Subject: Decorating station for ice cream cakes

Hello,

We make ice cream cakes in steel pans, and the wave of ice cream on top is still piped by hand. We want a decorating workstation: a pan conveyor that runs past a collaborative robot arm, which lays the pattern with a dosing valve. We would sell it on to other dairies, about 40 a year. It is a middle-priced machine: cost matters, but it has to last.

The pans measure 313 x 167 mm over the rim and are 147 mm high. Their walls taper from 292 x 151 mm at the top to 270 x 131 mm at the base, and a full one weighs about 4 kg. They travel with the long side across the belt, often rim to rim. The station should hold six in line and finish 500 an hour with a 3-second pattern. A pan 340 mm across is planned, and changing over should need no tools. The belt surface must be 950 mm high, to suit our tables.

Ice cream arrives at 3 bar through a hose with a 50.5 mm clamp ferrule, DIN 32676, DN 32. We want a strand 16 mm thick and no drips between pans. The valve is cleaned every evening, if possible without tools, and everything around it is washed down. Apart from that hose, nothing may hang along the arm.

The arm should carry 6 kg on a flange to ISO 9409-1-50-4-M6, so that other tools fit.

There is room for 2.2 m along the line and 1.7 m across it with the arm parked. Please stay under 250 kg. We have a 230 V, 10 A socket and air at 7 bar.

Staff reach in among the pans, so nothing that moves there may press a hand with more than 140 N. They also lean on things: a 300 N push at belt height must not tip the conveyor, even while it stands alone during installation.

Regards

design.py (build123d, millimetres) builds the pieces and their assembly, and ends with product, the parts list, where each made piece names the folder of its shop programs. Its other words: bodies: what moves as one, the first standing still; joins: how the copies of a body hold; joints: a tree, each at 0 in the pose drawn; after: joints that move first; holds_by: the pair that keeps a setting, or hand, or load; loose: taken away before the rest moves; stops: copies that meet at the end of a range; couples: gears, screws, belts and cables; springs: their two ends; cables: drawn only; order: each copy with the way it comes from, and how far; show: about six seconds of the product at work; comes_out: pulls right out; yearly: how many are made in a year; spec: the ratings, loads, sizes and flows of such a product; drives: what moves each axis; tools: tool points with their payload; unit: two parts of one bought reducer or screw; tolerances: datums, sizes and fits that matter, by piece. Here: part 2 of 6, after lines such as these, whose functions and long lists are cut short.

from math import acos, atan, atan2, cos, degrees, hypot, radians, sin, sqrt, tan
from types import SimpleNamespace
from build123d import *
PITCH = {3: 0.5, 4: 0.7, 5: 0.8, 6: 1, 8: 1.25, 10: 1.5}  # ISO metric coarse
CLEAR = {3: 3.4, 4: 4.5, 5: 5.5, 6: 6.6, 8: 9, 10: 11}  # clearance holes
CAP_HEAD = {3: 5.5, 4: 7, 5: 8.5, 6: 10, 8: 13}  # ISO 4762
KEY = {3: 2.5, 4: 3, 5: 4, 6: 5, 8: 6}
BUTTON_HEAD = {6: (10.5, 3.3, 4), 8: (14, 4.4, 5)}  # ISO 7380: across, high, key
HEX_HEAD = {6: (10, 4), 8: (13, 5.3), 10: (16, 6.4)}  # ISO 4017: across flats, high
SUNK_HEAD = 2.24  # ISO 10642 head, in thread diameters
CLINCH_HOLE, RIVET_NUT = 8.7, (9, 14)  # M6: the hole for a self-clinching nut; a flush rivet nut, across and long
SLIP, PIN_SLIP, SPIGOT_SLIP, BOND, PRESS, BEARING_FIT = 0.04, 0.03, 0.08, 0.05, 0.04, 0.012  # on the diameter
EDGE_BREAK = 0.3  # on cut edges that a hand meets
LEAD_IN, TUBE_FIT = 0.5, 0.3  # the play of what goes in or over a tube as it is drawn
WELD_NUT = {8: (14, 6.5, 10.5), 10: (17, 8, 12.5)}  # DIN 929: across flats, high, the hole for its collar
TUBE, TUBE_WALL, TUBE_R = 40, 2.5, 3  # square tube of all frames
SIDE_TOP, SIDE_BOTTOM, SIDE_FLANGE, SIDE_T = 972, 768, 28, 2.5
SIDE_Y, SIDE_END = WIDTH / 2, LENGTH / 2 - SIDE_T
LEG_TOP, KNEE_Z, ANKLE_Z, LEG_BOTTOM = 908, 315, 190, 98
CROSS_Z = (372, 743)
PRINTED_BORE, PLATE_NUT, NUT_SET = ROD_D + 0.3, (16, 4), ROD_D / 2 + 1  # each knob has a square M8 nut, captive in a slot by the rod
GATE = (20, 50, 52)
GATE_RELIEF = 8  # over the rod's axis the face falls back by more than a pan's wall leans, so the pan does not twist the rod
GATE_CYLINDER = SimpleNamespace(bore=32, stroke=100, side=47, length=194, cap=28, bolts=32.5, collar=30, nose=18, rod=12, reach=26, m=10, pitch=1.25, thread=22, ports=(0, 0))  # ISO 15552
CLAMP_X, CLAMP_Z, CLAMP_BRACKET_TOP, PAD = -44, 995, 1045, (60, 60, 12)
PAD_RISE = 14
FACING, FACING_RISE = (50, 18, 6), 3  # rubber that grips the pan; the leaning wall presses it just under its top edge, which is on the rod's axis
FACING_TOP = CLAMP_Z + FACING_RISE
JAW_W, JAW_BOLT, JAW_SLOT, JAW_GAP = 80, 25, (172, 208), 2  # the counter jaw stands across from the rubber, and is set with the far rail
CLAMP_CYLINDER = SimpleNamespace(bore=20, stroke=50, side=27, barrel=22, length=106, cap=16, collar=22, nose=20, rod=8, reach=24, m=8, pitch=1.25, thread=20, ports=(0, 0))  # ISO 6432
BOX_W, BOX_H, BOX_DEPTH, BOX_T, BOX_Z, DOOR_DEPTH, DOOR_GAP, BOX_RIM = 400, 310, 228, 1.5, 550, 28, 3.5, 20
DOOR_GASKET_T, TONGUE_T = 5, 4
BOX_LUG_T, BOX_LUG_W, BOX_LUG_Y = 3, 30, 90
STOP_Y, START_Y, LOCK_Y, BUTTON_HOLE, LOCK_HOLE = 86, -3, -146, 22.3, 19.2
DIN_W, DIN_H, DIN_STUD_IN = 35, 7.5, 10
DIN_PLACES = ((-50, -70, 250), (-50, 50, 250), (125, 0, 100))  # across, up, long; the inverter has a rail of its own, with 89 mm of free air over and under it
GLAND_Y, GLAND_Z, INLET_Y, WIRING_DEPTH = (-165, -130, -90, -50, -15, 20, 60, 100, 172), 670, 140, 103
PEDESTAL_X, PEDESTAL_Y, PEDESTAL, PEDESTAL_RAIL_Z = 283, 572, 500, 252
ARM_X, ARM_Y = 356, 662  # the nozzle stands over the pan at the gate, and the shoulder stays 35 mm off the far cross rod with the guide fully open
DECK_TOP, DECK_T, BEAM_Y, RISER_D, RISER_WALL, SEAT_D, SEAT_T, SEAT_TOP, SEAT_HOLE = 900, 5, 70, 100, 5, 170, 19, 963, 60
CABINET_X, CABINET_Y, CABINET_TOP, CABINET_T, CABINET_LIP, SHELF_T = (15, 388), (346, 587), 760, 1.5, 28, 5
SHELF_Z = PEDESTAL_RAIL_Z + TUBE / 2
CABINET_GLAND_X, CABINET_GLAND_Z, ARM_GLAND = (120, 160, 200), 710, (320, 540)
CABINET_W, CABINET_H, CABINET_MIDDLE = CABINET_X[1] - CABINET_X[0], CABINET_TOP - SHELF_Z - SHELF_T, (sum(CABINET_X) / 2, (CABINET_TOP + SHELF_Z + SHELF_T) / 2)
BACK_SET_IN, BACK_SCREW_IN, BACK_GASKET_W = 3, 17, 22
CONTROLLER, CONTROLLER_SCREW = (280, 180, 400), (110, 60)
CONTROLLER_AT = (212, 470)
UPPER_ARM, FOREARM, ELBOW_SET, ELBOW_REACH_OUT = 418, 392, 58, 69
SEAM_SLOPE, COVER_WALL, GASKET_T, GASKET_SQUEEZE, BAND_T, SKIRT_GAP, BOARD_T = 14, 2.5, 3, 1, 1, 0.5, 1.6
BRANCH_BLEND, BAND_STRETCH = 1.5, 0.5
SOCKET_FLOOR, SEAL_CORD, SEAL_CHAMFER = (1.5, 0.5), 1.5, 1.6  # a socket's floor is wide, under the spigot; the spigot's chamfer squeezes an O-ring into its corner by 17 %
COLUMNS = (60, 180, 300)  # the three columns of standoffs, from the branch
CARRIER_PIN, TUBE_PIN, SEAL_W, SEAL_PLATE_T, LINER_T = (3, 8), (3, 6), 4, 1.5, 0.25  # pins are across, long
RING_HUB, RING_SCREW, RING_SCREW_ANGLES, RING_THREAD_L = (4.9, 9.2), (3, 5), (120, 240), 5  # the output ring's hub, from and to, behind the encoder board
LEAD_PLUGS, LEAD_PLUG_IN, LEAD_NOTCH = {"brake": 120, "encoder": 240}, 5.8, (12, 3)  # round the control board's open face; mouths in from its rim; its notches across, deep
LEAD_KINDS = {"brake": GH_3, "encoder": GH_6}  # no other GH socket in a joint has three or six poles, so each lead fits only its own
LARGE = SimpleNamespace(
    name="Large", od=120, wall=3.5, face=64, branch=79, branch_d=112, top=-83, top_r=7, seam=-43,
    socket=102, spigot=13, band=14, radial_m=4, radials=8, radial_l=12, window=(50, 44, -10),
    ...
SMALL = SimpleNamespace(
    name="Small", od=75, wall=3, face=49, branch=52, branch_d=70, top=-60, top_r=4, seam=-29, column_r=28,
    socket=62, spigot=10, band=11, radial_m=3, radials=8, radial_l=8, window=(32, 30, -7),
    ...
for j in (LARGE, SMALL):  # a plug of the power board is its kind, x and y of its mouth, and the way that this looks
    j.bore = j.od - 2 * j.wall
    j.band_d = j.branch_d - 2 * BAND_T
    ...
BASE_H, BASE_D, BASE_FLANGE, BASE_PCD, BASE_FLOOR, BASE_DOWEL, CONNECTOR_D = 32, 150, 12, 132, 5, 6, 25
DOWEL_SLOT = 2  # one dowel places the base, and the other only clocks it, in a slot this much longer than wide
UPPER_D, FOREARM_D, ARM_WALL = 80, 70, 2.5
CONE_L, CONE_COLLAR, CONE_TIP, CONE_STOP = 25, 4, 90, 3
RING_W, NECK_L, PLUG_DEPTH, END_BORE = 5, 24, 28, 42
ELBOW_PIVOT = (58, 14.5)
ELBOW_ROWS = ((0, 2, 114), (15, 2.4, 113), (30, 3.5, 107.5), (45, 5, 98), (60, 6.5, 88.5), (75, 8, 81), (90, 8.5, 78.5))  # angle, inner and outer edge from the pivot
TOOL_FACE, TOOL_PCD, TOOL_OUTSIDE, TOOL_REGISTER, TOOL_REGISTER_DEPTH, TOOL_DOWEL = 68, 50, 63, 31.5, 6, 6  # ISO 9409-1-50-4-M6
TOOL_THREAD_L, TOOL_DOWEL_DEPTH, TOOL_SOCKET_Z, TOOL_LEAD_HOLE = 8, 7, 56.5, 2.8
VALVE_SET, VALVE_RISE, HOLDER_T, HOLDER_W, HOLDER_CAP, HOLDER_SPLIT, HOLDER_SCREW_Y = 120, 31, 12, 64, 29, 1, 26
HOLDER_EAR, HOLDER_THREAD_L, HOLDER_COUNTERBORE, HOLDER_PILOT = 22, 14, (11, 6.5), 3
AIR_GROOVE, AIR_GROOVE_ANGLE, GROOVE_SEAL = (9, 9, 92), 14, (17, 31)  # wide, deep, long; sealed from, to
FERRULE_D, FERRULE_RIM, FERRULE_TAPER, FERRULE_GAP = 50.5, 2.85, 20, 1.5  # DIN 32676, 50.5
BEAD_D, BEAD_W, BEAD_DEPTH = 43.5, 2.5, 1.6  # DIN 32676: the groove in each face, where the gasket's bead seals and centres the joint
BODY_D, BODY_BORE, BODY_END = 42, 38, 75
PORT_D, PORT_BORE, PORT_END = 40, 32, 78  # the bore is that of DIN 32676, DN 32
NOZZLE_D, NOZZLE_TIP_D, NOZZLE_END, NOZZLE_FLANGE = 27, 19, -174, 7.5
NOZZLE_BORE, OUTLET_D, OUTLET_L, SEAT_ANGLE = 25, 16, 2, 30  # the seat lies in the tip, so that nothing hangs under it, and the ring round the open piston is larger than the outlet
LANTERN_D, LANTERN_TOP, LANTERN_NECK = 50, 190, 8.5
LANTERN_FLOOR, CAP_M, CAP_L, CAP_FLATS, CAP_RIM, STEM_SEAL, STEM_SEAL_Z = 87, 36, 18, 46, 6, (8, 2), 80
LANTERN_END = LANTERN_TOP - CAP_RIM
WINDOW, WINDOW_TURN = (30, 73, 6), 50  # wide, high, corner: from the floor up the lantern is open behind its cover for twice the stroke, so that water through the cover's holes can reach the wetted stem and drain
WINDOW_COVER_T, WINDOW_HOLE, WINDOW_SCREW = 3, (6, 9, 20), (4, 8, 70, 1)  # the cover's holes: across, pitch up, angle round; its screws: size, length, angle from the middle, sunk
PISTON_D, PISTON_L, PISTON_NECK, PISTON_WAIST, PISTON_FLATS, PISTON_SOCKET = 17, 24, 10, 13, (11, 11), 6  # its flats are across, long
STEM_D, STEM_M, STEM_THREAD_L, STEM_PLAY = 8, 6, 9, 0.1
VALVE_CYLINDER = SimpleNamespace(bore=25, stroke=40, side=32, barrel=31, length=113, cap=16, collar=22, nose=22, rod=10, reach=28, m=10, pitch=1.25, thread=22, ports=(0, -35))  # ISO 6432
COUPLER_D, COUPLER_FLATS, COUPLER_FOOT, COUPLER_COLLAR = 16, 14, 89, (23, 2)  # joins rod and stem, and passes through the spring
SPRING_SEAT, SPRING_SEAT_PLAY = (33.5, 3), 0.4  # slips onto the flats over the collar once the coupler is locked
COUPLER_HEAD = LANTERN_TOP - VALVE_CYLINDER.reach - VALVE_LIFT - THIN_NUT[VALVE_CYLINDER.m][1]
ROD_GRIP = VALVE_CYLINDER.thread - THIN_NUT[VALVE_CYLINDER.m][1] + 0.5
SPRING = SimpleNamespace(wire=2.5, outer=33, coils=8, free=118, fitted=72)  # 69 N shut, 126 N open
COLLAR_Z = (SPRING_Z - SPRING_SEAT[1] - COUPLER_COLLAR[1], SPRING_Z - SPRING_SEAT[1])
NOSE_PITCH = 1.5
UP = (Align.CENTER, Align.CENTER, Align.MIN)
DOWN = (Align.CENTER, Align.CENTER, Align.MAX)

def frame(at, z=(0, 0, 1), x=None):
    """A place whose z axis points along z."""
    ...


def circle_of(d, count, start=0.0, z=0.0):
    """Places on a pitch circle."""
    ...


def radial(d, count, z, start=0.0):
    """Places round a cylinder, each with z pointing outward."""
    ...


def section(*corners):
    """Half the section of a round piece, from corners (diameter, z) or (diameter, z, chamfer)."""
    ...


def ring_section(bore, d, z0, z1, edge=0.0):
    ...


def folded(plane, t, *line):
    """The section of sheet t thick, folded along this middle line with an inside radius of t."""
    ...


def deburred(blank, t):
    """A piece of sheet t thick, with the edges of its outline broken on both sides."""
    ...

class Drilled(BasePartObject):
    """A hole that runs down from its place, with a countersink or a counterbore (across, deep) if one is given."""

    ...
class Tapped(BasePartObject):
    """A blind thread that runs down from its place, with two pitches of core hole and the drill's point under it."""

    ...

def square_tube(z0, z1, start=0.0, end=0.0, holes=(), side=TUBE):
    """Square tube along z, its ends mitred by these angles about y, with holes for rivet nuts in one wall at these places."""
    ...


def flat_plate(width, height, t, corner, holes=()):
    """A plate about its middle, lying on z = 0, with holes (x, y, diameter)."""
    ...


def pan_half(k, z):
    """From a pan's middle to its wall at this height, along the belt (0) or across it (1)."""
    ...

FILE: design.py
def gate_outline():
    """The pans come from -x, and y points down."""
    x, y = GATE[0] / 2, GATE[1] / 2
    with BuildSketch() as outline:
        with BuildLine():
            Polyline((x, -y), (x, y), (-x, y), (-x, 0), (y * tan(radians(GATE_RELIEF)) - x, -y), close=True)
        make_face()
    return outline.sketch


def make_gate():
    with BuildPart() as gate:
        extrude(gate_outline(), GATE[2], dir=(0, 0, 1))
        with Locations(Rot(180, 0, 0)):
            Tapped(GATE_CYLINDER.m, GATE_CYLINDER.thread, GATE_CYLINDER.pitch)
    return gate.part


def make_clamp_pad():
    return flat_plate(*PAD, 5, [(0, -PAD_RISE, CLAMP_CYLINDER.m)])


def make_pad_facing():
    return flat_plate(*FACING, 3)


def make_counter_jaw():
    """Takes the clamp's thrust at the height where it acts, so that the pan is not tipped. Its foot lies on z = 0."""
    t, y = SIDE_T, pan_half(1, FACING_TOP) + JAW_GAP + SIDE_T / 2
    with BuildPart() as jaw:
        extrude(folded(Plane.YZ, t, (y, FACING_TOP - SIDE_TOP), (y, t / 2), (SIDE_Y, t / 2)), JAW_W / 2, both=True)
        with BuildSketch():
            with Locations(*[(s * JAW_BOLT, sum(JAW_SLOT) / 2) for s in (-1, 1)]):
                SlotCenterToCenter(JAW_SLOT[1] - JAW_SLOT[0], CLEAR[6], rotation=90)
        extrude(amount=t, mode=Mode.SUBTRACT)
    return jaw.part


# ---------------------------------------------------------------- control box; x runs across the belt, y up, z out of the box
def tray(depth, holes):
    """A sheet with four edges folded up."""
    t = BOX_T  # the corners are welded shut and ground; they are drawn as the brake leaves them
    with BuildPart() as box:
        for plane, across, along in ((Plane.XZ, BOX_W, BOX_H), (Plane.YZ, BOX_H, BOX_W)):
            edge = (across - t) / 2
            extrude(folded(plane, t, (-edge, depth), (-edge, t / 2), (edge, t / 2), (edge, depth)), along / 2 - 2 * t - 1, both=True)
            with BuildSketch(plane):
                with Locations((-edge, 2 * t + 1), (edge, 2 * t + 1)):
                    Rectangle(t, depth - 2 * t - 1, align=(Align.CENTER, Align.MIN))
            extrude(amount=along / 2 - t - 0.2, both=True)
        for x, y, d in holes:
            with Locations((x, y, t)):
                Drilled(d, t)
    return box.part


def din_studs():
    return [(x + s * (long / 2 - DIN_STUD_IN), y) for x, y, long in DIN_PLACES for s in (-1, 1)]


def control_box_blank():
    return tray(BOX_DEPTH, [(-y, GLAND_Z - BOX_Z, 16.3) for y in (*GLAND_Y, INLET_Y)] + [(x, y, 5) for x, y in din_studs()])


def make_control_box():
    return deburred(control_box_blank(), BOX_T)


def door_blank():
    return tray(DOOR_DEPTH, [(STOP_Y, 0, BUTTON_HOLE), (START_Y, 0, BUTTON_HOLE), (LOCK_Y, 0, LOCK_HOLE)])


def make_door():
    return deburred(door_blank(), BOX_T)


def door_frame(rim, t):
    with BuildPart() as rim_piece:
        with BuildSketch():
            RectangleRounded(BOX_W, BOX_H, 1)
            RectangleRounded(BOX_W - 2 * rim, BOX_H - 2 * rim, 5, mode=Mode.SUBTRACT)
        extrude(amount=t)
    return rim_piece.part


def make_box_rim():
    return door_frame(BOX_RIM, BOX_T)


def make_door_gasket():
    return door_frame(10, DOOR_GASKET_T)


def box_lug(cross_z):
    """Stands on the box along y, with its hole at a cross tube."""
    reach = abs(cross_z - BOX_Z) - BOX_H / 2
    with BuildPart() as lug:
        with BuildSketch() as outline:
            Rectangle(BOX_LUG_W, reach + BOX_LUG_W / 2, align=(Align.CENTER, Align.MIN))
            fillet(outline.vertices().group_by(Axis.Y)[-1], 4)
            with Locations((0, reach)):
                Circle(CLEAR[6] / 2, mode=Mode.SUBTRACT)
        extrude(amount=BOX_LUG_T)
    return lug.part


def make_lower_box_lug():
    return box_lug(CROSS_Z[0])


def make_upper_box_lug():
    return box_lug(CROSS_Z[1])


# ---------------------------------------------------------------- pedestal
def make_pedestal_leg():
    with BuildPart() as leg:
        add(square_tube(LEG_BOTTOM, DECK_TOP - DECK_T))
        chamfer(leg.faces().sort_by(Axis.Z)[0].outer_wire().edges(), EDGE_BREAK)
    return leg.part


def make_pedestal_rail():
    return square_tube((TUBE - PEDESTAL) / 2, (PEDESTAL - TUBE) / 2)


def deck_blank():
    return flat_plate(PEDESTAL + TUBE, PEDESTAL + TUBE, DECK_T, 4, [(ARM_X - PEDESTAL_X, ARM_Y - PEDESTAL_Y, SEAT_HOLE + 20)])


def make_deck():
    return deburred(deck_blank(), DECK_T)


def make_riser():
    with BuildPart() as riser:
        revolve(ring_section(RISER_D - 2 * RISER_WALL, RISER_D, 0, SEAT_TOP - SEAT_T - DECK_TOP), Axis.Z)
    return riser.part


def make_arm_seat():
    with BuildPart() as seat:
        revolve(section((SEAT_HOLE, -SEAT_T), (SEAT_D, -SEAT_T), (SEAT_D, 0, LEAD_IN), (SEAT_HOLE, 0)), Axis.Z)
        with PolarLocations(BASE_PCD / 2, 4, 45):
            Drilled(8, SEAT_T)
        with PolarLocations(BASE_PCD / 2, 2):
            Drilled(BASE_DOWEL, SEAT_T)
    return seat.part


def shelf_blank():
    front, left = PEDESTAL_Y - PEDESTAL / 2 - TUBE / 2 + 10, PEDESTAL_X - PEDESTAL / 2 + TUBE / 2 + 3
    with BuildPart() as shelf:
        with BuildSketch():
            with BuildLine():
                Polyline((left, front), (CABINET_X[1], front), (CABINET_X[1], CABINET_Y[1]), (CABINET_X[0], CABINET_Y[1]), (CABINET_X[0], CABINET_Y[0]), (left, CABINET_Y[0]), close=True)
            make_face()
            with Locations(CONTROLLER_AT):
                with GridLocations(2 * CONTROLLER_SCREW[0], 2 * CONTROLLER_SCREW[1], 2, 2):
                    Circle(CLEAR[6] / 2, mode=Mode.SUBTRACT)
        extrude(amount=SHELF_T)
    return shelf.part


def make_shelf():
    return deburred(shelf_blank(), SHELF_T)


def make_cabinet_shell():
    t = CABINET_T
    left, right, front, back = CABINET_X[0] + t / 2, CABINET_X[1] - t / 2, CABINET_Y[0] + t / 2, CABINET_Y[1] - t / 2
    with BuildPart() as shell:
        extrude(folded(Plane.XY.offset(SHELF_Z + SHELF_T), t, (left + CABINET_LIP, back), (left, back), (left, front), (right, front), (right, back), (right - CABINET_LIP, back)),
                CABINET_TOP - SHELF_Z - SHELF_T, dir=(0, 0, 1))
        with Locations(*[cabinet_rear() * Pos(x, y) for x, y in back_screws() if x]):
            Drilled(CLINCH_HOLE, t)
        with Locations(*[frame((x, CABINET_Y[0], CABINET_GLAND_Z), (0, -1, 0)) for x in CABINET_GLAND_X]):
            Drilled(16.3, t)
    return shell.part


def cabinet_rear():
    """The middle of the cabinet's open side; y points up and z out."""
    return frame((CABINET_MIDDLE[0], CABINET_Y[1], CABINET_MIDDLE[1]), (0, 1, 0), (-1, 0, 0))


def back_screws():
    x, y = CABINET_W / 2 - BACK_SCREW_IN, CABINET_H / 2 - BACK_SCREW_IN
    return [(e * x, k * y / 3) for e in (-1, 1) for k in (-3, -1, 1, 3)] + [(0, -y), (0, y)]


def make_cabinet_strip():
    """Sill and lintel: with the shell's lips they make one flat frame for the gasket."""
    with BuildPart() as strip:
        with BuildSketch():
            Rectangle(CABINET_W - 2 * CABINET_LIP - CABINET_T, CABINET_LIP)
            with Locations((0, CABINET_LIP / 2 - BACK_SCREW_IN)):
                Circle(CLINCH_HOLE / 2, mode=Mode.SUBTRACT)
        extrude(amount=-CABINET_T)
    return strip.part


def back_plate(t):
    return flat_plate(CABINET_W - 2 * BACK_SET_IN, CABINET_H - 2 * BACK_SET_IN, t, 4, [(x, y, CLEAR[6]) for x, y in back_screws()])


def make_cabinet_gasket():
    rim = 2 * (BACK_SET_IN + BACK_GASKET_W)
    with BuildPart() as gasket:
        add(back_plate(DOOR_GASKET_T))
        add(flat_plate(CABINET_W - rim, CABINET_H - rim, DOOR_GASKET_T, 4), mode=Mode.SUBTRACT)
    return gasket.part


def cabinet_roof_blank():
    return flat_plate(CABINET_W, CABINET_Y[1] - CABINET_Y[0], CABINET_T, 3, [(ARM_GLAND[0] - sum(CABINET_X) / 2, ARM_GLAND[1] - sum(CABINET_Y) / 2, 16.3)])


def make_cabinet_roof():
    return deburred(cabinet_roof_blank(), CABINET_T)


def cabinet_back_blank():
    """Has no vents, as a jet from below would pass any hood; the cabinet's steel passes the heat on."""
    return back_plate(CABINET_T)


def make_cabinet_back():
    return deburred(cabinet_back_blank(), CABINET_T)


# ================================================================ arm
def branch_socket(j):
    """The mouth of a housing's branch; a socket's z points into it."""
    return Pos(j.branch, 0, 0) * Rot(0, -90, 0)


def elbow_socket():
    return frame((ELBOW_REACH_OUT, 0, ELBOW_SET), (-1, 0, 0), (0, 0, -1))


def socket_screws(j):
    """The radial screws of a socket, their heads a little under the band's seat."""
    return radial(j.band_d - 0.6, j.radials, j.radial_z, 180 / j.radials)


def socket_notch(j):
    """Wide and deep: it takes the spigot's pin, so that a coupling goes together one way only. The band covers it."""
    return j.pin[0] + SLIP, j.pin_z + j.pin[0] / 2 + 0.5


def cut_socket(j, at):
    """The seat for the next spigot, with its notch and its countersunk holes."""
    with Locations(at):
        Cylinder(j.socket / 2, j.spigot + SOCKET_FLOOR[1], align=UP, mode=Mode.SUBTRACT)
        Cone(j.socket / 2 + LEAD_IN, j.socket / 2, LEAD_IN, align=UP, mode=Mode.SUBTRACT)
        Box(j.branch_d / 2, *socket_notch(j), align=(Align.MIN, Align.CENTER, Align.MIN), mode=Mode.SUBTRACT)
    with Locations(*[at * screw for screw in socket_screws(j)]):
        Drilled(CLEAR[j.radial_m], (j.band_d - j.socket) / 2 + 0.5, sink=SUNK_HEAD * j.radial_m)


def seam_plane(j):
    """Where housing and cover meet: it falls toward the branch."""
    return Plane((0, 0, j.seam), x_dir=(cos(radians(SEAM_SLOPE)), 0, -sin(radians(SEAM_SLOPE))), z_dir=(sin(radians(SEAM_SLOPE)), 0, cos(radians(SEAM_SLOPE))))


def branch_room(j, out=0.0):
    """The hollow of the branch, with the cable window through the barrel's wall."""
    with BuildPart() as room:
        with Locations(Rot(0, 90, 0)):
            Cylinder(j.socket / 2 - SOCKET_FLOOR[0], j.branch + out, align=UP)
        Cylinder(j.od / 2, 2 * j.od, mode=Mode.SUBTRACT)
        with BuildSketch(Plane.YZ):
            with Locations((0, j.window[2])):
                RectangleRounded(j.window[1], j.window[0], 6)
        extrude(amount=j.od / 2 + 1)
    return room.part


def housing_room(j, stock=0.0):
    """The hollow of the barrel, with the web that the reducer is screwed to."""
    front, skirt, seat, web = j.face - SKIRT_GAP + stock, j.skirt - 2 * stock, j.seat + stock, j.seat - j.web
    with BuildPart() as room:
        revolve(section((0, j.top), (j.bore, j.top), (j.bore, web, 1), (j.web_d, web), (j.web_d, seat), (skirt, seat), (skirt, front), (0, front)), Axis.Z)
    return room.part


def housing_casting(j, stock=0.0):
    """The T-shaped shell; stock stands on the faces that are machined."""
    front = j.face - SKIRT_GAP + stock
    with BuildPart() as housing:
        with Locations((0, 0, front)):
            Cylinder(j.od / 2, front - j.top, align=DOWN)
        with Locations(Rot(0, 90, 0)):
            Cylinder(j.branch_d / 2, j.branch - j.band, align=UP)
        fillet(housing.edges().filter_by(GeomType.BSPLINE), BRANCH_BLEND)
        split(bisect_by=seam_plane(j), keep=Keep.TOP)
        with Locations(Rot(0, 90, 0)):
            Cylinder(j.band_d / 2 + stock, j.branch + stock, align=UP)
        add(housing_room(j, stock), mode=Mode.SUBTRACT)
        add(branch_room(j, stock), mode=Mode.SUBTRACT)
    return housing.part


def carrier_pin(j, z):
    """Clocks the carrier, so that the motor's leads lie at the cable window."""
    return Pos(-j.bolt_pcd / 2, 0, z)


def housing(j):
    with BuildPart() as shell:
        add(housing_casting(j))
        with Locations((0, 0, j.face - SKIRT_GAP)):
            Cone(j.skirt / 2 - 1 + LEAD_IN, j.skirt / 2 + LEAD_IN, 1, align=DOWN, mode=Mode.SUBTRACT)
        with Locations(*circle_of(j.bolt_pcd, j.bolts, 180 / j.bolts, j.seat)):
            Drilled(j.bolt_m, j.web + 1)
        with Locations(carrier_pin(j, j.seat)):
            Drilled(CARRIER_PIN[0], j.web + 1)
        cut_socket(j, branch_socket(j))
    return shell.part


def make_large_housing():
    return housing(LARGE)


def make_small_housing():
    return housing(SMALL)


def columns(j, z):
    return [Rot(0, 0, angle) * Pos(j.column_r, 0, z) for angle in COLUMNS]


def joint_cover(j):
    rim, lip = seam_plane(j).offset(GASKET_SQUEEZE - GASKET_T), j.bore - 0.8
    with BuildPart() as lip_piece:  # centres the cover; it is left open toward the cables
        revolve(ring_section(lip - 2.6, lip, j.top + COVER_WALL, 0), Axis.Z)
        split(bisect_by=rim.offset(GASKET_T + 2.5), keep=Keep.BOTTOM)
        split(bisect_by=Plane.YZ.offset(j.od / 4), keep=Keep.BOTTOM)
    with BuildPart() as cover:
        with Locations((0, 0, j.top)):
            Cylinder(j.od / 2, -j.top, align=UP)
        fillet(cover.faces().sort_by(Axis.Z)[0].edges(), j.top_r)
        revolve(section((0, j.top + COVER_WALL), (lip - 1, j.top + COVER_WALL, 1), (lip - 1, 0), (0, 0)), Axis.Z, mode=Mode.SUBTRACT)
        split(bisect_by=rim, keep=Keep.BOTTOM)
        add(lip_piece.part)
        with Locations(*columns(j, j.column_top)):
            Cylinder(4.2, j.column_top - j.top - 1, align=DOWN)
        with Locations(*[at * Rot(180, 0, 0) for at in columns(j, j.top)]):
            Drilled(CLEAR[3], j.column_top - j.top, sink=SUNK_HEAD * 3)
    return cover.part


def make_large_cover():
    return joint_cover(LARGE)


def make_small_cover():
    return joint_cover(SMALL)


def cover_gasket(j):
    stretch = 1 / cos(radians(SEAM_SLOPE))
    with BuildPart() as gasket:
        with BuildSketch():
            Ellipse((j.od / 2 - 0.2) * stretch, j.od / 2 - 0.2)
            Ellipse(j.bore / 2 * stretch, j.bore / 2, mode=Mode.SUBTRACT)
        extrude(amount=GASKET_T)
    return gasket.part


def make_large_gasket():
    return cover_gasket(LARGE)


def make_small_gasket():
    return cover_gasket(SMALL)


def band(j, width):
    """Under size, so that it lies tight in its groove; a shoulder on each side keeps it there."""
    with BuildPart() as ring:
        revolve(ring_section(j.band_d - BAND_STRETCH, j.branch_d - BAND_STRETCH, 0, width), Axis.Z)
    return ring.part


def make_large_band():
    return band(LARGE, LARGE.band)


def make_small_band():
    return band(SMALL, SMALL.band)


def make_forearm_ring():
    return band(SMALL, RING_W)


def lead_exit(j):
    """Where the motor's leads leave its carrier."""
    return Rot(0, 0, j.lead_angle) * frame((j.carrier / 2, 0, (j.floor + j.stack_z) / 2), (1, 0, 0))


def lead_slot(j):
    """The slot's round end, on the carrier's back with x outward; its width and its depth."""
    return Rot(0, 0, j.lead_angle) * Pos(j.lead_slot[1], 0, j.back), j.lead_slot[0], j.stack_z - 1 - j.back


def carrier_blank(j):
    _, race, width = j.bearing
    flange, step, stator, seat = j.skirt - SPIGOT_SLIP, j.plate_z, j.stator + BOND, race + 0.02
    bottom = j.floor - width - 0.5  # the shaft sets the rear bearing's depth; its outer ring is bonded there
    with BuildPart() as cup:
        revolve(section((race - 3, j.back, 0.3), (j.carrier, j.back, LEAD_IN), (j.carrier, j.seat), (flange, j.seat, LEAD_IN), (flange, j.gear_z, 0.3),
                        (j.pilot, j.gear_z, LEAD_IN), (j.pilot, step), (stator, step, 0.4), (stator, j.stack_z), (j.stator - 3, j.stack_z), (j.stator - 3, j.floor),
                        (seat, j.floor, 0.4), (seat, bottom), (race - 3, bottom)), Axis.Z)
    return cup.part


def carrier(j):
    """The motor's plug drops through a slot that is open toward the back, and its leads lie in there while the carrier passes the housing's web."""
    slot, wide, deep = lead_slot(j)
    with BuildPart() as cup:
        add(carrier_blank(j))
        with Locations(*circle_of(j.bolt_pcd, j.bolts, 180 / j.bolts, j.gear_z)):
            Drilled(CLEAR[j.bolt_m], j.carrier_flange)
        with Locations(carrier_pin(j, j.gear_z)):
            Drilled(CARRIER_PIN[0] + PIN_SLIP, j.carrier_flange)
        with Locations(*circle_of(j.brake_pcd, 3, 0, j.floor)):
            Drilled(j.brake_m, j.floor - j.back)
        with BuildSketch(Plane(slot)):
            with Locations((wide / 2, 0)):
                SlotCenterToCenter(wide, wide)
        extrude(amount=deep, mode=Mode.SUBTRACT)
    return cup.part


def make_large_carrier():
    return carrier(LARGE)


def make_small_carrier():
    return carrier(SMALL)


def seal_plate(j):
    """Shuts the reducer's grease off from motor and brake, and holds the shaft seal."""
    (shaft, seat), rim, top = j.shaft_seal, j.pilot - BOND, j.cam_z[0] - 0.5
    hub, face = seat + 5, j.plate_z + SEAL_PLATE_T
    with BuildPart() as plate:
        revolve(section((seat, j.seal_z, 0.3), (hub, j.seal_z, 0.3), (hub, j.plate_z), (rim, j.plate_z, 0.3), (rim, face), (hub, face), (hub, top),
                        (shaft + 2, top), (shaft + 2, j.seal_z + SEAL_W), (seat, j.seal_z + SEAL_W)), Axis.Z)
    return plate.part


def make_large_seal_plate():
    return seal_plate(LARGE)


def make_small_seal_plate():
    return seal_plate(SMALL)


def brake_bore(j):
    return j.bearing[0] - 0.5


def rotor_shaft_fits(j):
    """The ground diameters: for the bearings, the wave generator, the brake's hub and the shaft seal."""
    return j.bearing[0] + BEARING_FIT, j.cam + PRESS, brake_bore(j) + PRESS, j.shaft_seal[0]


def shaft_tail(j):
    """Where the thread for the rotor ring starts and ends, and where its relief ends."""
    start = j.encoder_z + 1
    return start, start + RING_THREAD_L, start + RING_THREAD_L + max(1.5, 2 * j.tail[1])


def rotor_shaft(j):
    width, (m, pitch), (end, thread, relief) = j.bearing[2], j.tail, shaft_tail(j)
    (journal, cam, hub, seal), rotor, core = rotor_shaft_fits(j), j.rotor_bore - BOND, m - 1.5 * pitch
    collar, collar_z = j.rotor_bore + 3, j.rotor_z[0] - 2
    with BuildPart() as shaft:
        revolve(section((j.shaft_bore, end), (m, end, 0.3), (m, thread), (core, thread), (core, relief), (hub, relief, 0.2), (hub, j.floor - width), (journal, j.floor - width, 0.2),
                        (journal, j.floor), (j.shoulder, j.floor), (j.shoulder, collar_z), (collar, collar_z, LEAD_IN), (collar, j.rotor_z[0]), (rotor, j.rotor_z[0]),
                        (rotor, j.rotor_z[1], LEAD_IN), (seal, j.rotor_z[1]), (seal, j.cam_z[0], LEAD_IN), (cam, j.cam_z[0]), (cam, j.cam_z[1], 0.3), (j.shoulder, j.cam_z[1]),
                        (j.shoulder, j.output_z - width), (journal, j.output_z - width), (journal, j.output_z, 0.3), (j.shaft_bore, j.output_z)), Axis.Z)
    return shaft.part


def make_large_rotor_shaft():
    return rotor_shaft(LARGE)


def make_small_rotor_shaft():
    return rotor_shaft(SMALL)


def output_screws(j, z):
    return circle_of(j.out_pcd, j.outs, 0, z)


def output_pin(j, z):
    """Between two of the screws: it clocks the flange on the reducer, and keeps the joint's zero when the flange has been off."""
    return Rot(0, 0, 180 / j.outs) * Pos(j.out_pcd / 2, 0, z)


def output_disc(j, top, *front):
    """What every output has: a rim with the seal's groove, the pilot on the reducer and the seat of the cable tube."""
    rim, low, groove, root = j.skirt - 0.4, j.face - j.rim, j.lip[0], j.skirt - 2 * j.lip[1]
    seal, relief, tube = j.lip_z, j.bearing[0] + 6, j.tube + BOND
    with BuildPart() as disc:
        revolve(section((j.tube - 2, j.tube_z[1]), (tube, j.tube_z[1]), (tube, j.output_z + 0.5, 0.3), (relief, j.output_z + 0.5), (relief, j.output_z),
                        (j.output_bore, j.output_z), (j.output_bore, j.output_z - 2, 0.4), (j.gear_body + 1.5, j.output_z - 2), (j.gear_body + 1.5, low, LEAD_IN),
                        (rim, low, LEAD_IN), (rim, seal), (root, seal), (root, seal + groove), (rim, seal + groove), (rim, j.face), *front), Axis.Z)
        with Locations(*output_screws(j, top)):
            Drilled(CLEAR[j.out_m], top - j.output_z, counterbore=(CAP_HEAD[j.out_m] + 0.5, top - j.out_seat))
        with Locations(output_pin(j, top)):
            Drilled(j.pin[0] + PIN_SLIP, top - j.output_z)
    return disc.part


def spigot_pin(j, z):
    """The mouth of the hole for a spigot's clocking pin."""
    return radial(j.socket, 1, z)[0]


def spigot_pin_depth(j):
    return j.pin[1] - (j.pin_out - j.socket) / 2


def spigot_thread_depth(j):
    return j.radial_l - (j.band_d - j.socket) / 2 + 1.5


def output_flange(j):
    top, spigot = j.face + j.spigot, j.socket - SPIGOT_SLIP
    with BuildPart() as flange:
        add(output_disc(j, top, (spigot, j.face), (spigot, top, SEAL_CHAMFER), (j.tube - 2, top, 1)))
        with Locations(*radial(j.socket, j.radials, j.face + j.radial_z, 180 / j.radials)):
            Tapped(j.radial_m, spigot_thread_depth(j))
        with Locations(spigot_pin(j, j.face + j.pin_z)):
            Drilled(j.pin[0], spigot_pin_depth(j) + 0.5)
    return flange.part


def make_large_output_flange():
    return output_flange(LARGE)


def make_small_output_flange():
    return output_flange(SMALL)


def tool_socket_place():
    return frame((0, -SMALL.od / 2, TOOL_SOCKET_Z), (0, -1, 0))


def make_tool_flange():
    j, floor = SMALL, TOOL_FACE - TOOL_REGISTER_DEPTH
    with BuildPart() as flange:
        add(output_disc(j, TOOL_FACE, (j.od, j.face, EDGE_BREAK), (j.od, floor, LEAD_IN), (TOOL_OUTSIDE, floor), (TOOL_OUTSIDE, TOOL_FACE, LEAD_IN),
                        (TOOL_REGISTER, TOOL_FACE, LEAD_IN), (TOOL_REGISTER, floor), (j.tube - 2, floor, LEAD_IN)))
        with Locations(*circle_of(TOOL_PCD, 4, 45, TOOL_FACE)):
            Tapped(6, TOOL_THREAD_L)
        with Locations((0, TOOL_PCD / 2, TOOL_FACE)):
            Drilled(TOOL_DOWEL, TOOL_DOWEL_DEPTH)
        with Locations(tool_socket_place()):
            Tapped(8, 8)
            Drilled(TOOL_LEAD_HOLE, j.od / 2)
    return flange.part


def cable_tube(j):
    with BuildPart() as tube:
        revolve(ring_section(j.tube - 2, j.tube - BEARING_FIT, *j.tube_z, 0.3), Axis.Z)
    return tube.part


def make_large_cable_tube():
    return cable_tube(LARGE)


def make_small_cable_tube():
    return cable_tube(SMALL)


def drive_board(j):
    """The outline of both boards of a drive: a flat lets the cables by, and the middle is open over the hollow shaft."""
    with BuildPart() as board:
        with BuildSketch():
            Circle(j.board / 2)
            with Locations((j.board_flat, 0)):
                Rectangle(j.board, j.board, align=(Align.MIN, Align.CENTER), mode=Mode.SUBTRACT)
            Circle(j.board_hole / 2, mode=Mode.SUBTRACT)
            with Locations(*columns(j, 0)):
                Circle(1.6, mode=Mode.SUBTRACT)
        extrude(amount=BOARD_T)
    return board.part


def plug_place(j, plug):
    """The back of a socket on the power board, in the joint's frame; x points to the plug's mouth."""
    kind, x, y, turn = j.plugs[plug]
    return Pos(x, y, j.power_z - BOARD_T) * Rot(0, 0, turn) * Pos(-kind.socket[0] - kind.plug[0], 0, 0)


def power_board_blank(j):
    with BuildPart() as board:
        add(drive_board(j))
        for plug, (kind, *_) in j.plugs.items():
            for along, across, d in kind.pins + kind.pegs:
                at = (plug_place(j, plug) * Pos(along, across)).position
                with Locations((at.X, -at.Y, BOARD_T)):
                    Drilled(d, BOARD_T)
    return board.part


def make_large_power_board():
    return power_board_blank(LARGE)


def make_small_power_board():
    return power_board_blank(SMALL)


def lead_plug_place(j, plug):
    """The back of a socket on the control board's open face, in the joint's frame; x points out to the rim."""
    kind = LEAD_KINDS[plug]
    return Rot(0, 0, LEAD_PLUGS[plug]) * Pos(j.board / 2 - LEAD_PLUG_IN - kind.socket[0] - kind.plug[0], 0, j.control_z - BOARD_T)


def control_board_blank(j):
    """The leads of brake and encoder come round its rim, each in a notch."""
    across, deep = LEAD_NOTCH
    with BuildPart() as board:
        add(drive_board(j))
        with Locations(*[Rot(0, 0, angle) * Pos(j.board / 2 - deep + across / 2, 0, BOARD_T) for angle in LEAD_PLUGS.values()]):
            Drilled(across, BOARD_T)
    return board.part


def make_large_control_board():
    return control_board_blank(LARGE)


def make_small_control_board():
    return control_board_blank(SMALL)


def base_socket():
    return frame((0, 0, BASE_H), (0, 0, -1))


def make_base():
    j, room = LARGE, LARGE.socket - 2 * SOCKET_FLOOR[0]
    with BuildPart() as base:
        revolve(section((CONNECTOR_D + 0.5, 0), (BASE_D, 0, LEAD_IN), (BASE_D, BASE_FLANGE, 1.5), (j.branch_d, BASE_FLANGE), (j.branch_d, BASE_H - j.band), (j.band_d, BASE_H - j.band),
                        (j.band_d, BASE_H), (room, BASE_H), (room, BASE_FLOOR), (CONNECTOR_D + 0.5, BASE_FLOOR)), Axis.Z)
        cut_socket(j, base_socket())
        with Locations(*circle_of(BASE_PCD, 4, 45, BASE_FLANGE)):
            Drilled(CLEAR[8], BASE_FLANGE)
        with BuildSketch():
            with Locations((BASE_PCD / 2, 0)):
                Circle((BASE_DOWEL + PIN_SLIP) / 2)
            with Locations((-BASE_PCD / 2, 0)):
                SlotCenterToCenter(DOWEL_SLOT, BASE_DOWEL + PIN_SLIP)
        extrude(amount=BASE_FLANGE, mode=Mode.SUBTRACT)
    return base.part


def spigot_threads(j, bore):
    """Threads and the clocking pin's hole through the wall of a spigot that lies under z = 0; the bonded tube shuts them."""
    with Locations(*radial(j.socket, j.radials, -j.radial_z, 180 / j.radials)):
        Drilled(j.radial_m, (j.socket - bore) / 2 + 0.5)
    with Locations(spigot_pin(j, -j.pin_z)):
        Drilled(j.pin[0], (j.socket - bore) / 2 + 0.5)

def make_upper_arm_cone():
    j, bore, stop = LARGE, UPPER_D + TUBE_FIT, CONE_STOP - LARGE.spigot
    with BuildPart() as cone:
        revolve(section((UPPER_D - 2 * ARM_WALL, -j.spigot, LEAD_IN), (j.socket - SPIGOT_SLIP, -j.spigot, SEAL_CHAMFER), (j.socket - SPIGOT_SLIP, 0), (j.branch_d, 0), (j.branch_d, CONE_COLLAR),
                        (CONE_TIP, CONE_L), (bore, CONE_L, LEAD_IN), (bore, stop), (UPPER_D - 2 * ARM_WALL, stop)), Axis.Z)
        spigot_threads(j, UPPER_D)
    return cone.part


def arm_tube(d, z0, z1, pin, pins):
    with BuildPart() as tube:
        revolve(ring_section(d - 2 * ARM_WALL, d, z0, z1), Axis.Z)
        with Locations(*pins):
            Drilled(pin + PIN_SLIP, ARM_WALL + 1)  # the two lie in line, and set the joints at the tube's ends parallel
    return tube.part


def upper_arm_pins():
    start = LARGE.branch - LARGE.pin_z
    return [radial(UPPER_D, 1, z)[0] for z in (start, UPPER_ARM - start)]


def forearm_pins():
    return [radial(FOREARM_D, 1, z)[0] for z in (ELBOW_REACH_OUT + RING_W + PLUG_DEPTH / 2, FOREARM - SMALL.branch - NECK_L - PLUG_DEPTH / 2)]


def forearm_plug_pin(length):
    return radial(FOREARM_D - 2 * ARM_WALL, 1, length + PLUG_DEPTH / 2)[0]


def make_upper_arm_tube():
    start = LARGE.branch - LARGE.spigot + CONE_STOP
    return arm_tube(UPPER_D, start, UPPER_ARM - start, LARGE.pin[0], upper_arm_pins())


def make_forearm_tube():
    return arm_tube(FOREARM_D, ELBOW_REACH_OUT + RING_W, FOREARM - SMALL.branch - NECK_L, TUBE_PIN[0], forearm_pins())


def forearm_plug(length, *collar):
    j, plug, end = SMALL, FOREARM_D - 2 * ARM_WALL - TUBE_FIT, length + PLUG_DEPTH
    with BuildPart() as piece:
        revolve(section((END_BORE, -j.spigot, 1), (j.socket - SPIGOT_SLIP, -j.spigot, SEAL_CHAMFER), (j.socket - SPIGOT_SLIP, 0), *collar, (j.band_d, length - RING_W), (j.band_d, length), (plug, length), (plug, end, LEAD_IN),
                        (plug - 6, end, LEAD_IN), (plug - 6, 3), (END_BORE, 3, 1)), Axis.Z)
        with Locations(*radial(j.socket, j.radials, -j.radial_z, 180 / j.radials)):
            Tapped(j.radial_m, spigot_thread_depth(j))  # blind, so that no water gets in along the screws
        with Locations(spigot_pin(j, -j.pin_z)):
            Drilled(j.pin[0], spigot_pin_depth(j) + 0.5)
        with Locations(forearm_plug_pin(length)):
            Drilled(TUBE_PIN[0], 4)
    return piece.part


def make_forearm_end():
    return forearm_plug(RING_W)


def make_wrist_neck():
    return forearm_plug(NECK_L, (FOREARM_D, 0), (FOREARM_D, NECK_L - RING_W))


def elbow_bend(large, small):
    """The reducing bend, from this diameter at the elbow joint to that at the forearm."""
    rings = []
    for angle, inner, outer in ELBOW_ROWS:
        share, way = angle / 90, Vector(-cos(radians(angle)), 0, sin(radians(angle)))
        less = (1 - share) * (LARGE.branch_d - large) + share * (SMALL.branch_d - small)
        centre = Vector(ELBOW_PIVOT[0], 0, ELBOW_PIVOT[1]) + way * (inner + outer) / 2
        rings.append(Wire.make_circle((outer - inner - less) / 2, Plane(centre, x_dir=-way, z_dir=(way.Z, 0, -way.X))))
    return Solid.make_loft(rings)


def elbow_solid(large, small, large_end, small_end, out=0.0):
    """The bend with a straight end on each side."""
    with BuildPart() as solid:
        add(elbow_bend(large, small))
        with Locations((0, 0, -out)):
            Cylinder(large_end / 2, ELBOW_PIVOT[1] + out, align=UP)
        with Locations(elbow_socket() * Pos(0, 0, -out)):
            Cylinder(small_end / 2, ELBOW_REACH_OUT - ELBOW_PIVOT[0] + out, align=UP)
    return solid.part


def elbow_room(out=0.0):
    large, small = (j.socket - 2 * SOCKET_FLOOR[0] for j in (LARGE, SMALL))
    return elbow_solid(large, small, large, small, out)


def make_elbow():
    with BuildPart() as elbow:
        add(elbow_solid(LARGE.branch_d, SMALL.branch_d, LARGE.band_d, SMALL.band_d))
        add(elbow_room(1), mode=Mode.SUBTRACT)
        cut_socket(LARGE, Location())
        cut_socket(SMALL, elbow_socket())
    return elbow.part


# ================================================================ valve
def ferrule(z, way, neck):
    """The corners of a clamp ferrule from its face, which looks this way along z, back to its neck."""
    back = FERRULE_RIM + (FERRULE_D - neck) / 2 * tan(radians(FERRULE_TAPER))
    return [(FERRULE_D, z), (FERRULE_D, z - way * FERRULE_RIM), (neck, z - way * back)]


def bead_section(z, way, play=0.0):
    """The round-bottomed groove behind a ferrule's face, which looks this way along z; with play, the gasket's bead in it."""
    long = 2 * BEAD_DEPTH - play
    with BuildSketch(Plane.XZ) as sketch:
        with Locations((BEAD_D / 2, z)):
            SlotOverall(long, BEAD_W - play, rotation=90)
            Rectangle(BEAD_W, long, align=(Align.CENTER, Align.MIN if way > 0 else Align.MAX), mode=Mode.SUBTRACT)
    return sketch.sketch


def body_blank():
    with BuildPart() as body:
        revolve(section((BODY_BORE, -BODY_END), *ferrule(-BODY_END, -1, BODY_D), *ferrule(BODY_END, 1, BODY_D)[::-1], (BODY_BORE, BODY_END)), Axis.Z)
    return body.part


def make_valve_body():
    """Nothing runs in its bore, so the welds of the ports may pull it."""
    with BuildPart() as body:
        add(body_blank())
        for way in (-1, 1):
            revolve(bead_section(way * BODY_END, way), Axis.Z, mode=Mode.SUBTRACT)
        Cylinder(PORT_BORE / 2, BODY_D + 2, rotation=(0, 90, 0), mode=Mode.SUBTRACT)
    return body.part


def port_blank():
    start = sqrt(BODY_D**2 - PORT_D**2) / 2 + 2
    with BuildPart() as port:
        revolve(section((PORT_BORE, start), (PORT_D, start), *ferrule(PORT_END, 1, PORT_D)[::-1], (PORT_BORE, PORT_END, 0.3)), Axis.Z)
    return port.part


def make_valve_port():
    with BuildPart() as port:
        add(port_blank())
        revolve(bead_section(PORT_END, 1), Axis.Z, mode=Mode.SUBTRACT)
        Cylinder(BODY_D / 2, FERRULE_D, rotation=(0, 90, 0), mode=Mode.SUBTRACT)  # the saddle
    return port.part


def valve_seat():
    """The seat's cone, from the outlet up."""
    foot = NOZZLE_END + OUTLET_L
    return (OUTLET_D, foot), (PISTON_D, foot + (PISTON_D - OUTLET_D) / 2 / tan(radians(SEAT_ANGLE)))


def nozzle_blank():
    face, (foot, head) = -BODY_END - FERRULE_GAP, valve_seat()
    under, point = face - NOZZLE_FLANGE, head[1] + (NOZZLE_BORE - PISTON_D) / 2 / tan(radians(59))
    with BuildPart() as nozzle:
        revolve(section((OUTLET_D, NOZZLE_END), (NOZZLE_TIP_D, NOZZLE_END), (NOZZLE_D, NOZZLE_END + 4), (NOZZLE_D, under, 1), (BODY_D, under), *ferrule(face, 1, BODY_D)[::-1],
                        (BODY_BORE, face), (NOZZLE_BORE, face - 6), (NOZZLE_BORE, point), head, foot), Axis.Z)
    return nozzle.part


def make_nozzle():
    with BuildPart() as nozzle:
        add(nozzle_blank())
        revolve(bead_section(-BODY_END - FERRULE_GAP, 1), Axis.Z, mode=Mode.SUBTRACT)
    return nozzle.part


def lantern_window():
    """Its middle on the lantern's outside, with z pointing out and x up."""
    return frame((LANTERN_D / 2, 0, LANTERN_FLOOR + WINDOW[1] / 2), (1, 0, 0), (0, 0, 1))


def window_cover_screws():
    """On the cover's outside, one on each side of the window."""
    return [radial(LANTERN_D + 2 * WINDOW_COVER_T, 1, LANTERN_FLOOR + WINDOW[1] / 2, s * WINDOW_SCREW[2])[0] for s in (-1, 1)]


def make_window_cover():
    """Keeps fingertips off coupler and spring; its lowest holes drain the lantern's floor."""
    (hole, rise, turn), (m, _, _, sunk), d = WINDOW_HOLE, WINDOW_SCREW, LANTERN_D + 2 * WINDOW_COVER_T
    with BuildPart() as cover:
        revolve(ring_section(LANTERN_D, d, LANTERN_FLOOR - 1, LANTERN_FLOOR + WINDOW[1] + 4, EDGE_BREAK), Axis.Z)
        split(bisect_by=Plane.YZ.offset(3), keep=Keep.TOP)
        with Locations(*[radial(d, 1, LANTERN_FLOOR + hole / 2 + k * rise, e * turn)[0] for k in range(8) for e in (-1, 0, 1)]):
            Drilled(hole, WINDOW_COVER_T + 1)
        with Locations(*window_cover_screws()):
            Drilled(CLEAR[m], WINDOW_COVER_T + 1, counterbore=(CAP_HEAD[m] + 0.5, sunk))
    return cover.part


def cut_flats(across, z0, z1):
    """Two flats for a spanner, along x."""
    with Locations((0, 0, z0)):
        with GridLocations(0, 2 * across, 1, 2):
            Box(2 * across, across, z1 - z0, align=UP, mode=Mode.SUBTRACT)


def stem_groove():
    """Across and wide."""
    return STEM_D + 1.65 * STEM_SEAL[1], 2.65


def lantern_blank(*groove):
    face, guide, core = BODY_END + FERRULE_GAP, STEM_D + STEM_PLAY, CAP_M - NOSE_PITCH
    thread = LANTERN_TOP - CAP_L - 2
    with BuildPart() as lantern:
        revolve(section((guide, face), *ferrule(face, -1, BODY_D), (BODY_D, face + LANTERN_NECK), (LANTERN_D, face + LANTERN_NECK), (LANTERN_D, LANTERN_END),
                        (CAP_M, LANTERN_END), (CAP_M, thread), (core, thread), (core, LANTERN_FLOOR), (guide, LANTERN_FLOOR), *groove), Axis.Z)
    return lantern.part


def make_lantern():
    """Its floor guides and seals the stem, and drains over the window's sill; with its cover off, the window also lets a spanner at the coupler."""
    (d, wide), guide = stem_groove(), STEM_D + STEM_PLAY
    with BuildPart() as lantern:
        add(lantern_blank((guide, STEM_SEAL_Z + wide / 2), (d, STEM_SEAL_Z + wide / 2), (d, STEM_SEAL_Z - wide / 2), (guide, STEM_SEAL_Z - wide / 2)))
        revolve(bead_section(BODY_END + FERRULE_GAP, -1), Axis.Z, mode=Mode.SUBTRACT)
        with BuildSketch(Plane(lantern_window())):
            RectangleRounded(WINDOW[1], WINDOW[0], WINDOW[2])
        extrude(amount=-LANTERN_D / 2, mode=Mode.SUBTRACT)
        with Locations(*window_cover_screws()):
            Drilled(WINDOW_SCREW[0], WINDOW_COVER_T + (LANTERN_D - CAP_M + NOSE_PITCH) / 2 + 1)
    return lantern.part


def cap_blank():
    bore, core, foot, relief = VALVE_CYLINDER.collar, CAP_M - 1.5 * NOSE_PITCH, LANTERN_TOP - CAP_L, LANTERN_END - 2 * NOSE_PITCH
    with BuildPart() as cap:
        revolve(section((bore, foot), (CAP_M, foot, 1), (CAP_M, relief), (core, relief), (core, LANTERN_END), (LANTERN_D, LANTERN_END), (LANTERN_D, LANTERN_TOP, 1), (bore, LANTERN_TOP)), Axis.Z)
    return cap.part


def make_lantern_cap():
    with BuildPart() as cap:
        add(cap_blank())
        cut_flats(CAP_FLATS, LANTERN_END, LANTERN_TOP)
    return cap.part


def coupler_blank():
    c, collar, (low, high), thread = VALVE_CYLINDER, COUPLER_COLLAR[0], COLLAR_Z, COUPLER_HEAD - ROD_GRIP
    core, floor = c.m - c.pitch, thread - 1.6 * c.pitch
    with BuildPart() as coupler:
        revolve(section((STEM_M, COUPLER_FOOT), (COUPLER_D, COUPLER_FOOT, LEAD_IN), (COUPLER_D, low), (collar, low, 0.3), (collar, high, 0.3), (COUPLER_D, high), (COUPLER_D, COUPLER_HEAD, 1),
                        (c.m, COUPLER_HEAD), (c.m, thread), (core, thread), (core, floor), (STEM_M, floor)), Axis.Z)
    return coupler.part


def make_stem_coupler():
    with BuildPart() as coupler:
        add(coupler_blank())
        cut_flats(COUPLER_FLATS, COUPLER_FOOT, COLLAR_Z[0])
        cut_flats(COUPLER_FLATS, COLLAR_Z[1], COUPLER_HEAD)
    return coupler.part


def make_spring_seat():
    """A horseshoe; once it is in the lantern, the bore keeps it on the coupler."""
    d, t = SPRING_SEAT
    with BuildPart() as seat:
        with BuildSketch():
            Circle(d / 2)
            with Locations(((COUPLER_D + SPRING_SEAT_PLAY) / 2, 0)):
                RectangleRounded(d, COUPLER_FLATS + SPRING_SEAT_PLAY, 3, align=(Align.MAX, Align.CENTER), mode=Mode.SUBTRACT)
        extrude(amount=t)
    return seat.part


def make_valve_spring():
    return make_ring(SPRING.outer - 2 * SPRING.wire, SPRING.outer, 0, SPRING.fitted, 0)


def make_valve_stem():
    """Its only thread lies over the seal, out of the ice cream."""
    foot, z = NOZZLE_END + PISTON_L - PISTON_SOCKET, COUPLER_FOOT
    core, relief, tip = STEM_M - 1.5 * PITCH[STEM_M], z + 2 * PITCH[STEM_M], z + STEM_THREAD_L
    with BuildPart() as stem:
        revolve(section((0, foot), (STEM_D, foot, 0.4), (STEM_D, z, 0.4), (core, z), (core, relief), (STEM_M, relief), (STEM_M, tip, 0.6), (0, tip)), Axis.Z)
    return stem.part


def piston_blank():
    (foot, head), top, nose, socket = valve_seat(), NOZZLE_END + PISTON_L, OUTLET_D - 0.3, STEM_D + STEM_PLAY
    neck = foot[1] - (OUTLET_D - nose) / 2 / tan(radians(SEAT_ANGLE))
    with BuildPart() as piston:
        revolve(section((0, NOZZLE_END), (nose, NOZZLE_END, 1), (nose, neck), head, (PISTON_D, head[1] + 1.5), (PISTON_WAIST, top - PISTON_FLATS[1]), (PISTON_WAIST, top - 3), (PISTON_NECK, top),
                        (socket, top), (socket, top - PISTON_SOCKET), (0, top - PISTON_SOCKET)), Axis.Z)
    return piston.part


def make_valve_piston():
    """Its cone shuts on the seat, with spring and ice cream both pressing it there; its nose wipes the outlet and ends flush with the tip. It is welded all round to the stem, and polished."""
    top = NOZZLE_END + PISTON_L
    with BuildPart() as piston:
        add(piston_blank())
        cut_flats(PISTON_FLATS[0], top - PISTON_FLATS[1], top)
    return piston.part


def holder_outline():
    with BuildSketch() as outline:
        Circle(SMALL.od / 2)
        Rectangle(VALVE_SET - HOLDER_SPLIT / 2, HOLDER_W, align=(Align.MIN, Align.CENTER))
        fillet(outline.vertices().filter_by_position(Axis.X, 1, SMALL.od / 2), 15)
        with Locations((VALVE_SET, 0)):
            Circle(BODY_D / 2, mode=Mode.SUBTRACT)
    return outline.sketch


def holder_screws(x):
    return [frame((x, s * HOLDER_SCREW_Y, -HOLDER_T / 2), (1, 0, 0)) for s in (-1, 1)]


def make_holder():
    """Its top lies on the tool flange at z = 0, and x points to the valve."""
    wide, deep, long = AIR_GROOVE
    with BuildPart() as holder:
        extrude(holder_outline(), -HOLDER_T)
        Cylinder((TOOL_REGISTER - SLIP) / 2, HOLDER_PILOT, align=UP)
        chamfer(holder.faces().sort_by(Axis.Z)[-1].edges(), LEAD_IN)
        with BuildSketch(Plane.XY.offset(-deep)):
            with PolarLocations(long / 2, 1, AIR_GROOVE_ANGLE):
                SlotCenterToCenter(long, wide)
        extrude(amount=deep + HOLDER_PILOT, mode=Mode.SUBTRACT)
        with Locations(*[at * Rot(180, 0, 0) for at in circle_of(TOOL_PCD, 4, 45, -HOLDER_T)]):
            Drilled(CLEAR[6], HOLDER_T, counterbore=HOLDER_COUNTERBORE)
        with Locations((0, -TOOL_PCD / 2, 0)):
            Drilled(TOOL_DOWEL + 0.03, HOLDER_T)
        with Locations(*holder_screws(VALVE_SET - HOLDER_SPLIT / 2)):
            Tapped(5, HOLDER_THREAD_L)
    return holder.part


def make_holder_cap():
    with BuildPart() as cap:
        with BuildSketch() as outline:
            Circle(HOLDER_CAP)
            Rectangle(2 * HOLDER_EAR, HOLDER_W)
            fillet(outline.vertices().group_by(Axis.X)[-2].filter_by_position(Axis.Y, -HOLDER_SCREW_Y, HOLDER_SCREW_Y), 4)
            split(bisect_by=Plane.YZ.offset(HOLDER_SPLIT / 2), keep=Keep.TOP)
            Circle(BODY_D / 2, mode=Mode.SUBTRACT)
        extrude(amount=-HOLDER_T)
        with Locations(*holder_screws(HOLDER_EAR)):
            Drilled(CLEAR[5], HOLDER_EAR)
    return cap.part


# ================================================================ standard parts
def hexagon(flats, z0, z1):
    with BuildPart() as prism:
        with BuildSketch(Plane.XY.offset(z0)):
            RegularPolygon(flats / 2, 6, major_radius=False)
        extrude(amount=z1 - z0)
    return prism.part


def shank(m, length):
    return (0, -length), (m, -length, min(0.12 * m, 0.6))


def make_cap_screw(m, length):
    with BuildPart() as screw:
        revolve(section(*shank(m, length), (m, 0), (CAP_HEAD[m], 0), (CAP_HEAD[m], m, 0.1 * m), (0, m)), Axis.Z)
        add(hexagon(KEY[m], 0.45 * m, m), mode=Mode.SUBTRACT)
    return screw.part


def make_sunk_screw(m, length):
    with BuildPart() as screw:
        revolve(section(*shank(m, length), (m, (m - SUNK_HEAD * m) / 2), (SUNK_HEAD * m, 0), (0, 0)), Axis.Z)
        add(hexagon(0.5 * m + 0.5, -0.44 * m, 0), mode=Mode.SUBTRACT)
    return screw.part


def make_button_screw(m, length):
    d, high, key = BUTTON_HEAD[m]
    with BuildPart() as screw:
        revolve(section(*shank(m, length), (m, 0), (d, 0), (d, high), (0, high)), Axis.Z)
        fillet(screw.faces().sort_by(Axis.Z)[-1].edges(), 0.8 * high)
        add(hexagon(key, 0.4 * high, high), mode=Mode.SUBTRACT)
    return screw.part


def make_bolt(m, length):
    with BuildPart() as bolt:
        revolve(section(*shank(m, length), (m, 0), (0, 0)), Axis.Z)
        add(hexagon(HEX_HEAD[m][0], 0, HEX_HEAD[m][1]))
    return bolt.part


def make_set_screw(m, length):
    with BuildPart() as screw:
        revolve(section(*shank(m, length), (m, 0), (0, 0)), Axis.Z)
        add(hexagon(m / 2, -0.4 * length, 0), mode=Mode.SUBTRACT)
    return screw.part


def make_nut(m, flats, high):
    with BuildPart() as nut:
        add(hexagon(flats, 0, high))
        Hole(m / 2)
    return nut.part


def make_earth_nut():
    with BuildPart() as nut:
        add(hexagon(8, 0, 4.7))
        Cylinder(3.5, 6.2, align=UP)  # holds the nylon ring
        Hole(2.5)
    return nut.part


def make_clinch_nut():
    with BuildPart() as nut:
        revolve(section((6, -0.9), (CLINCH_HOLE, -0.9), (CLINCH_HOLE, 0), (11, 0), (11, 4), (6, 4)), Axis.Z)
    return nut.part


def make_clinch_stud():
    with BuildPart() as stud:
        revolve(section((0, 0), (5, 0), (5, 12, 0.6), (0, 12)), Axis.Z)
    return stud.part


def make_rivet_nut():
    return make_ring(6, RIVET_NUT[0], -RIVET_NUT[1], 0)


def make_plate_nut():
    return flat_plate(PLATE_NUT[0], *PLATE_NUT, 1, [(0, 0, 8)])


def make_weld_nut(m):
    flats, high, hole = WELD_NUT[m]
    with BuildPart() as nut:
        add(hexagon(flats, 0, high))
        Cylinder(hole / 2 - 0.05, 0.115 * m, align=DOWN)
        Hole(m / 2)
    return nut.part
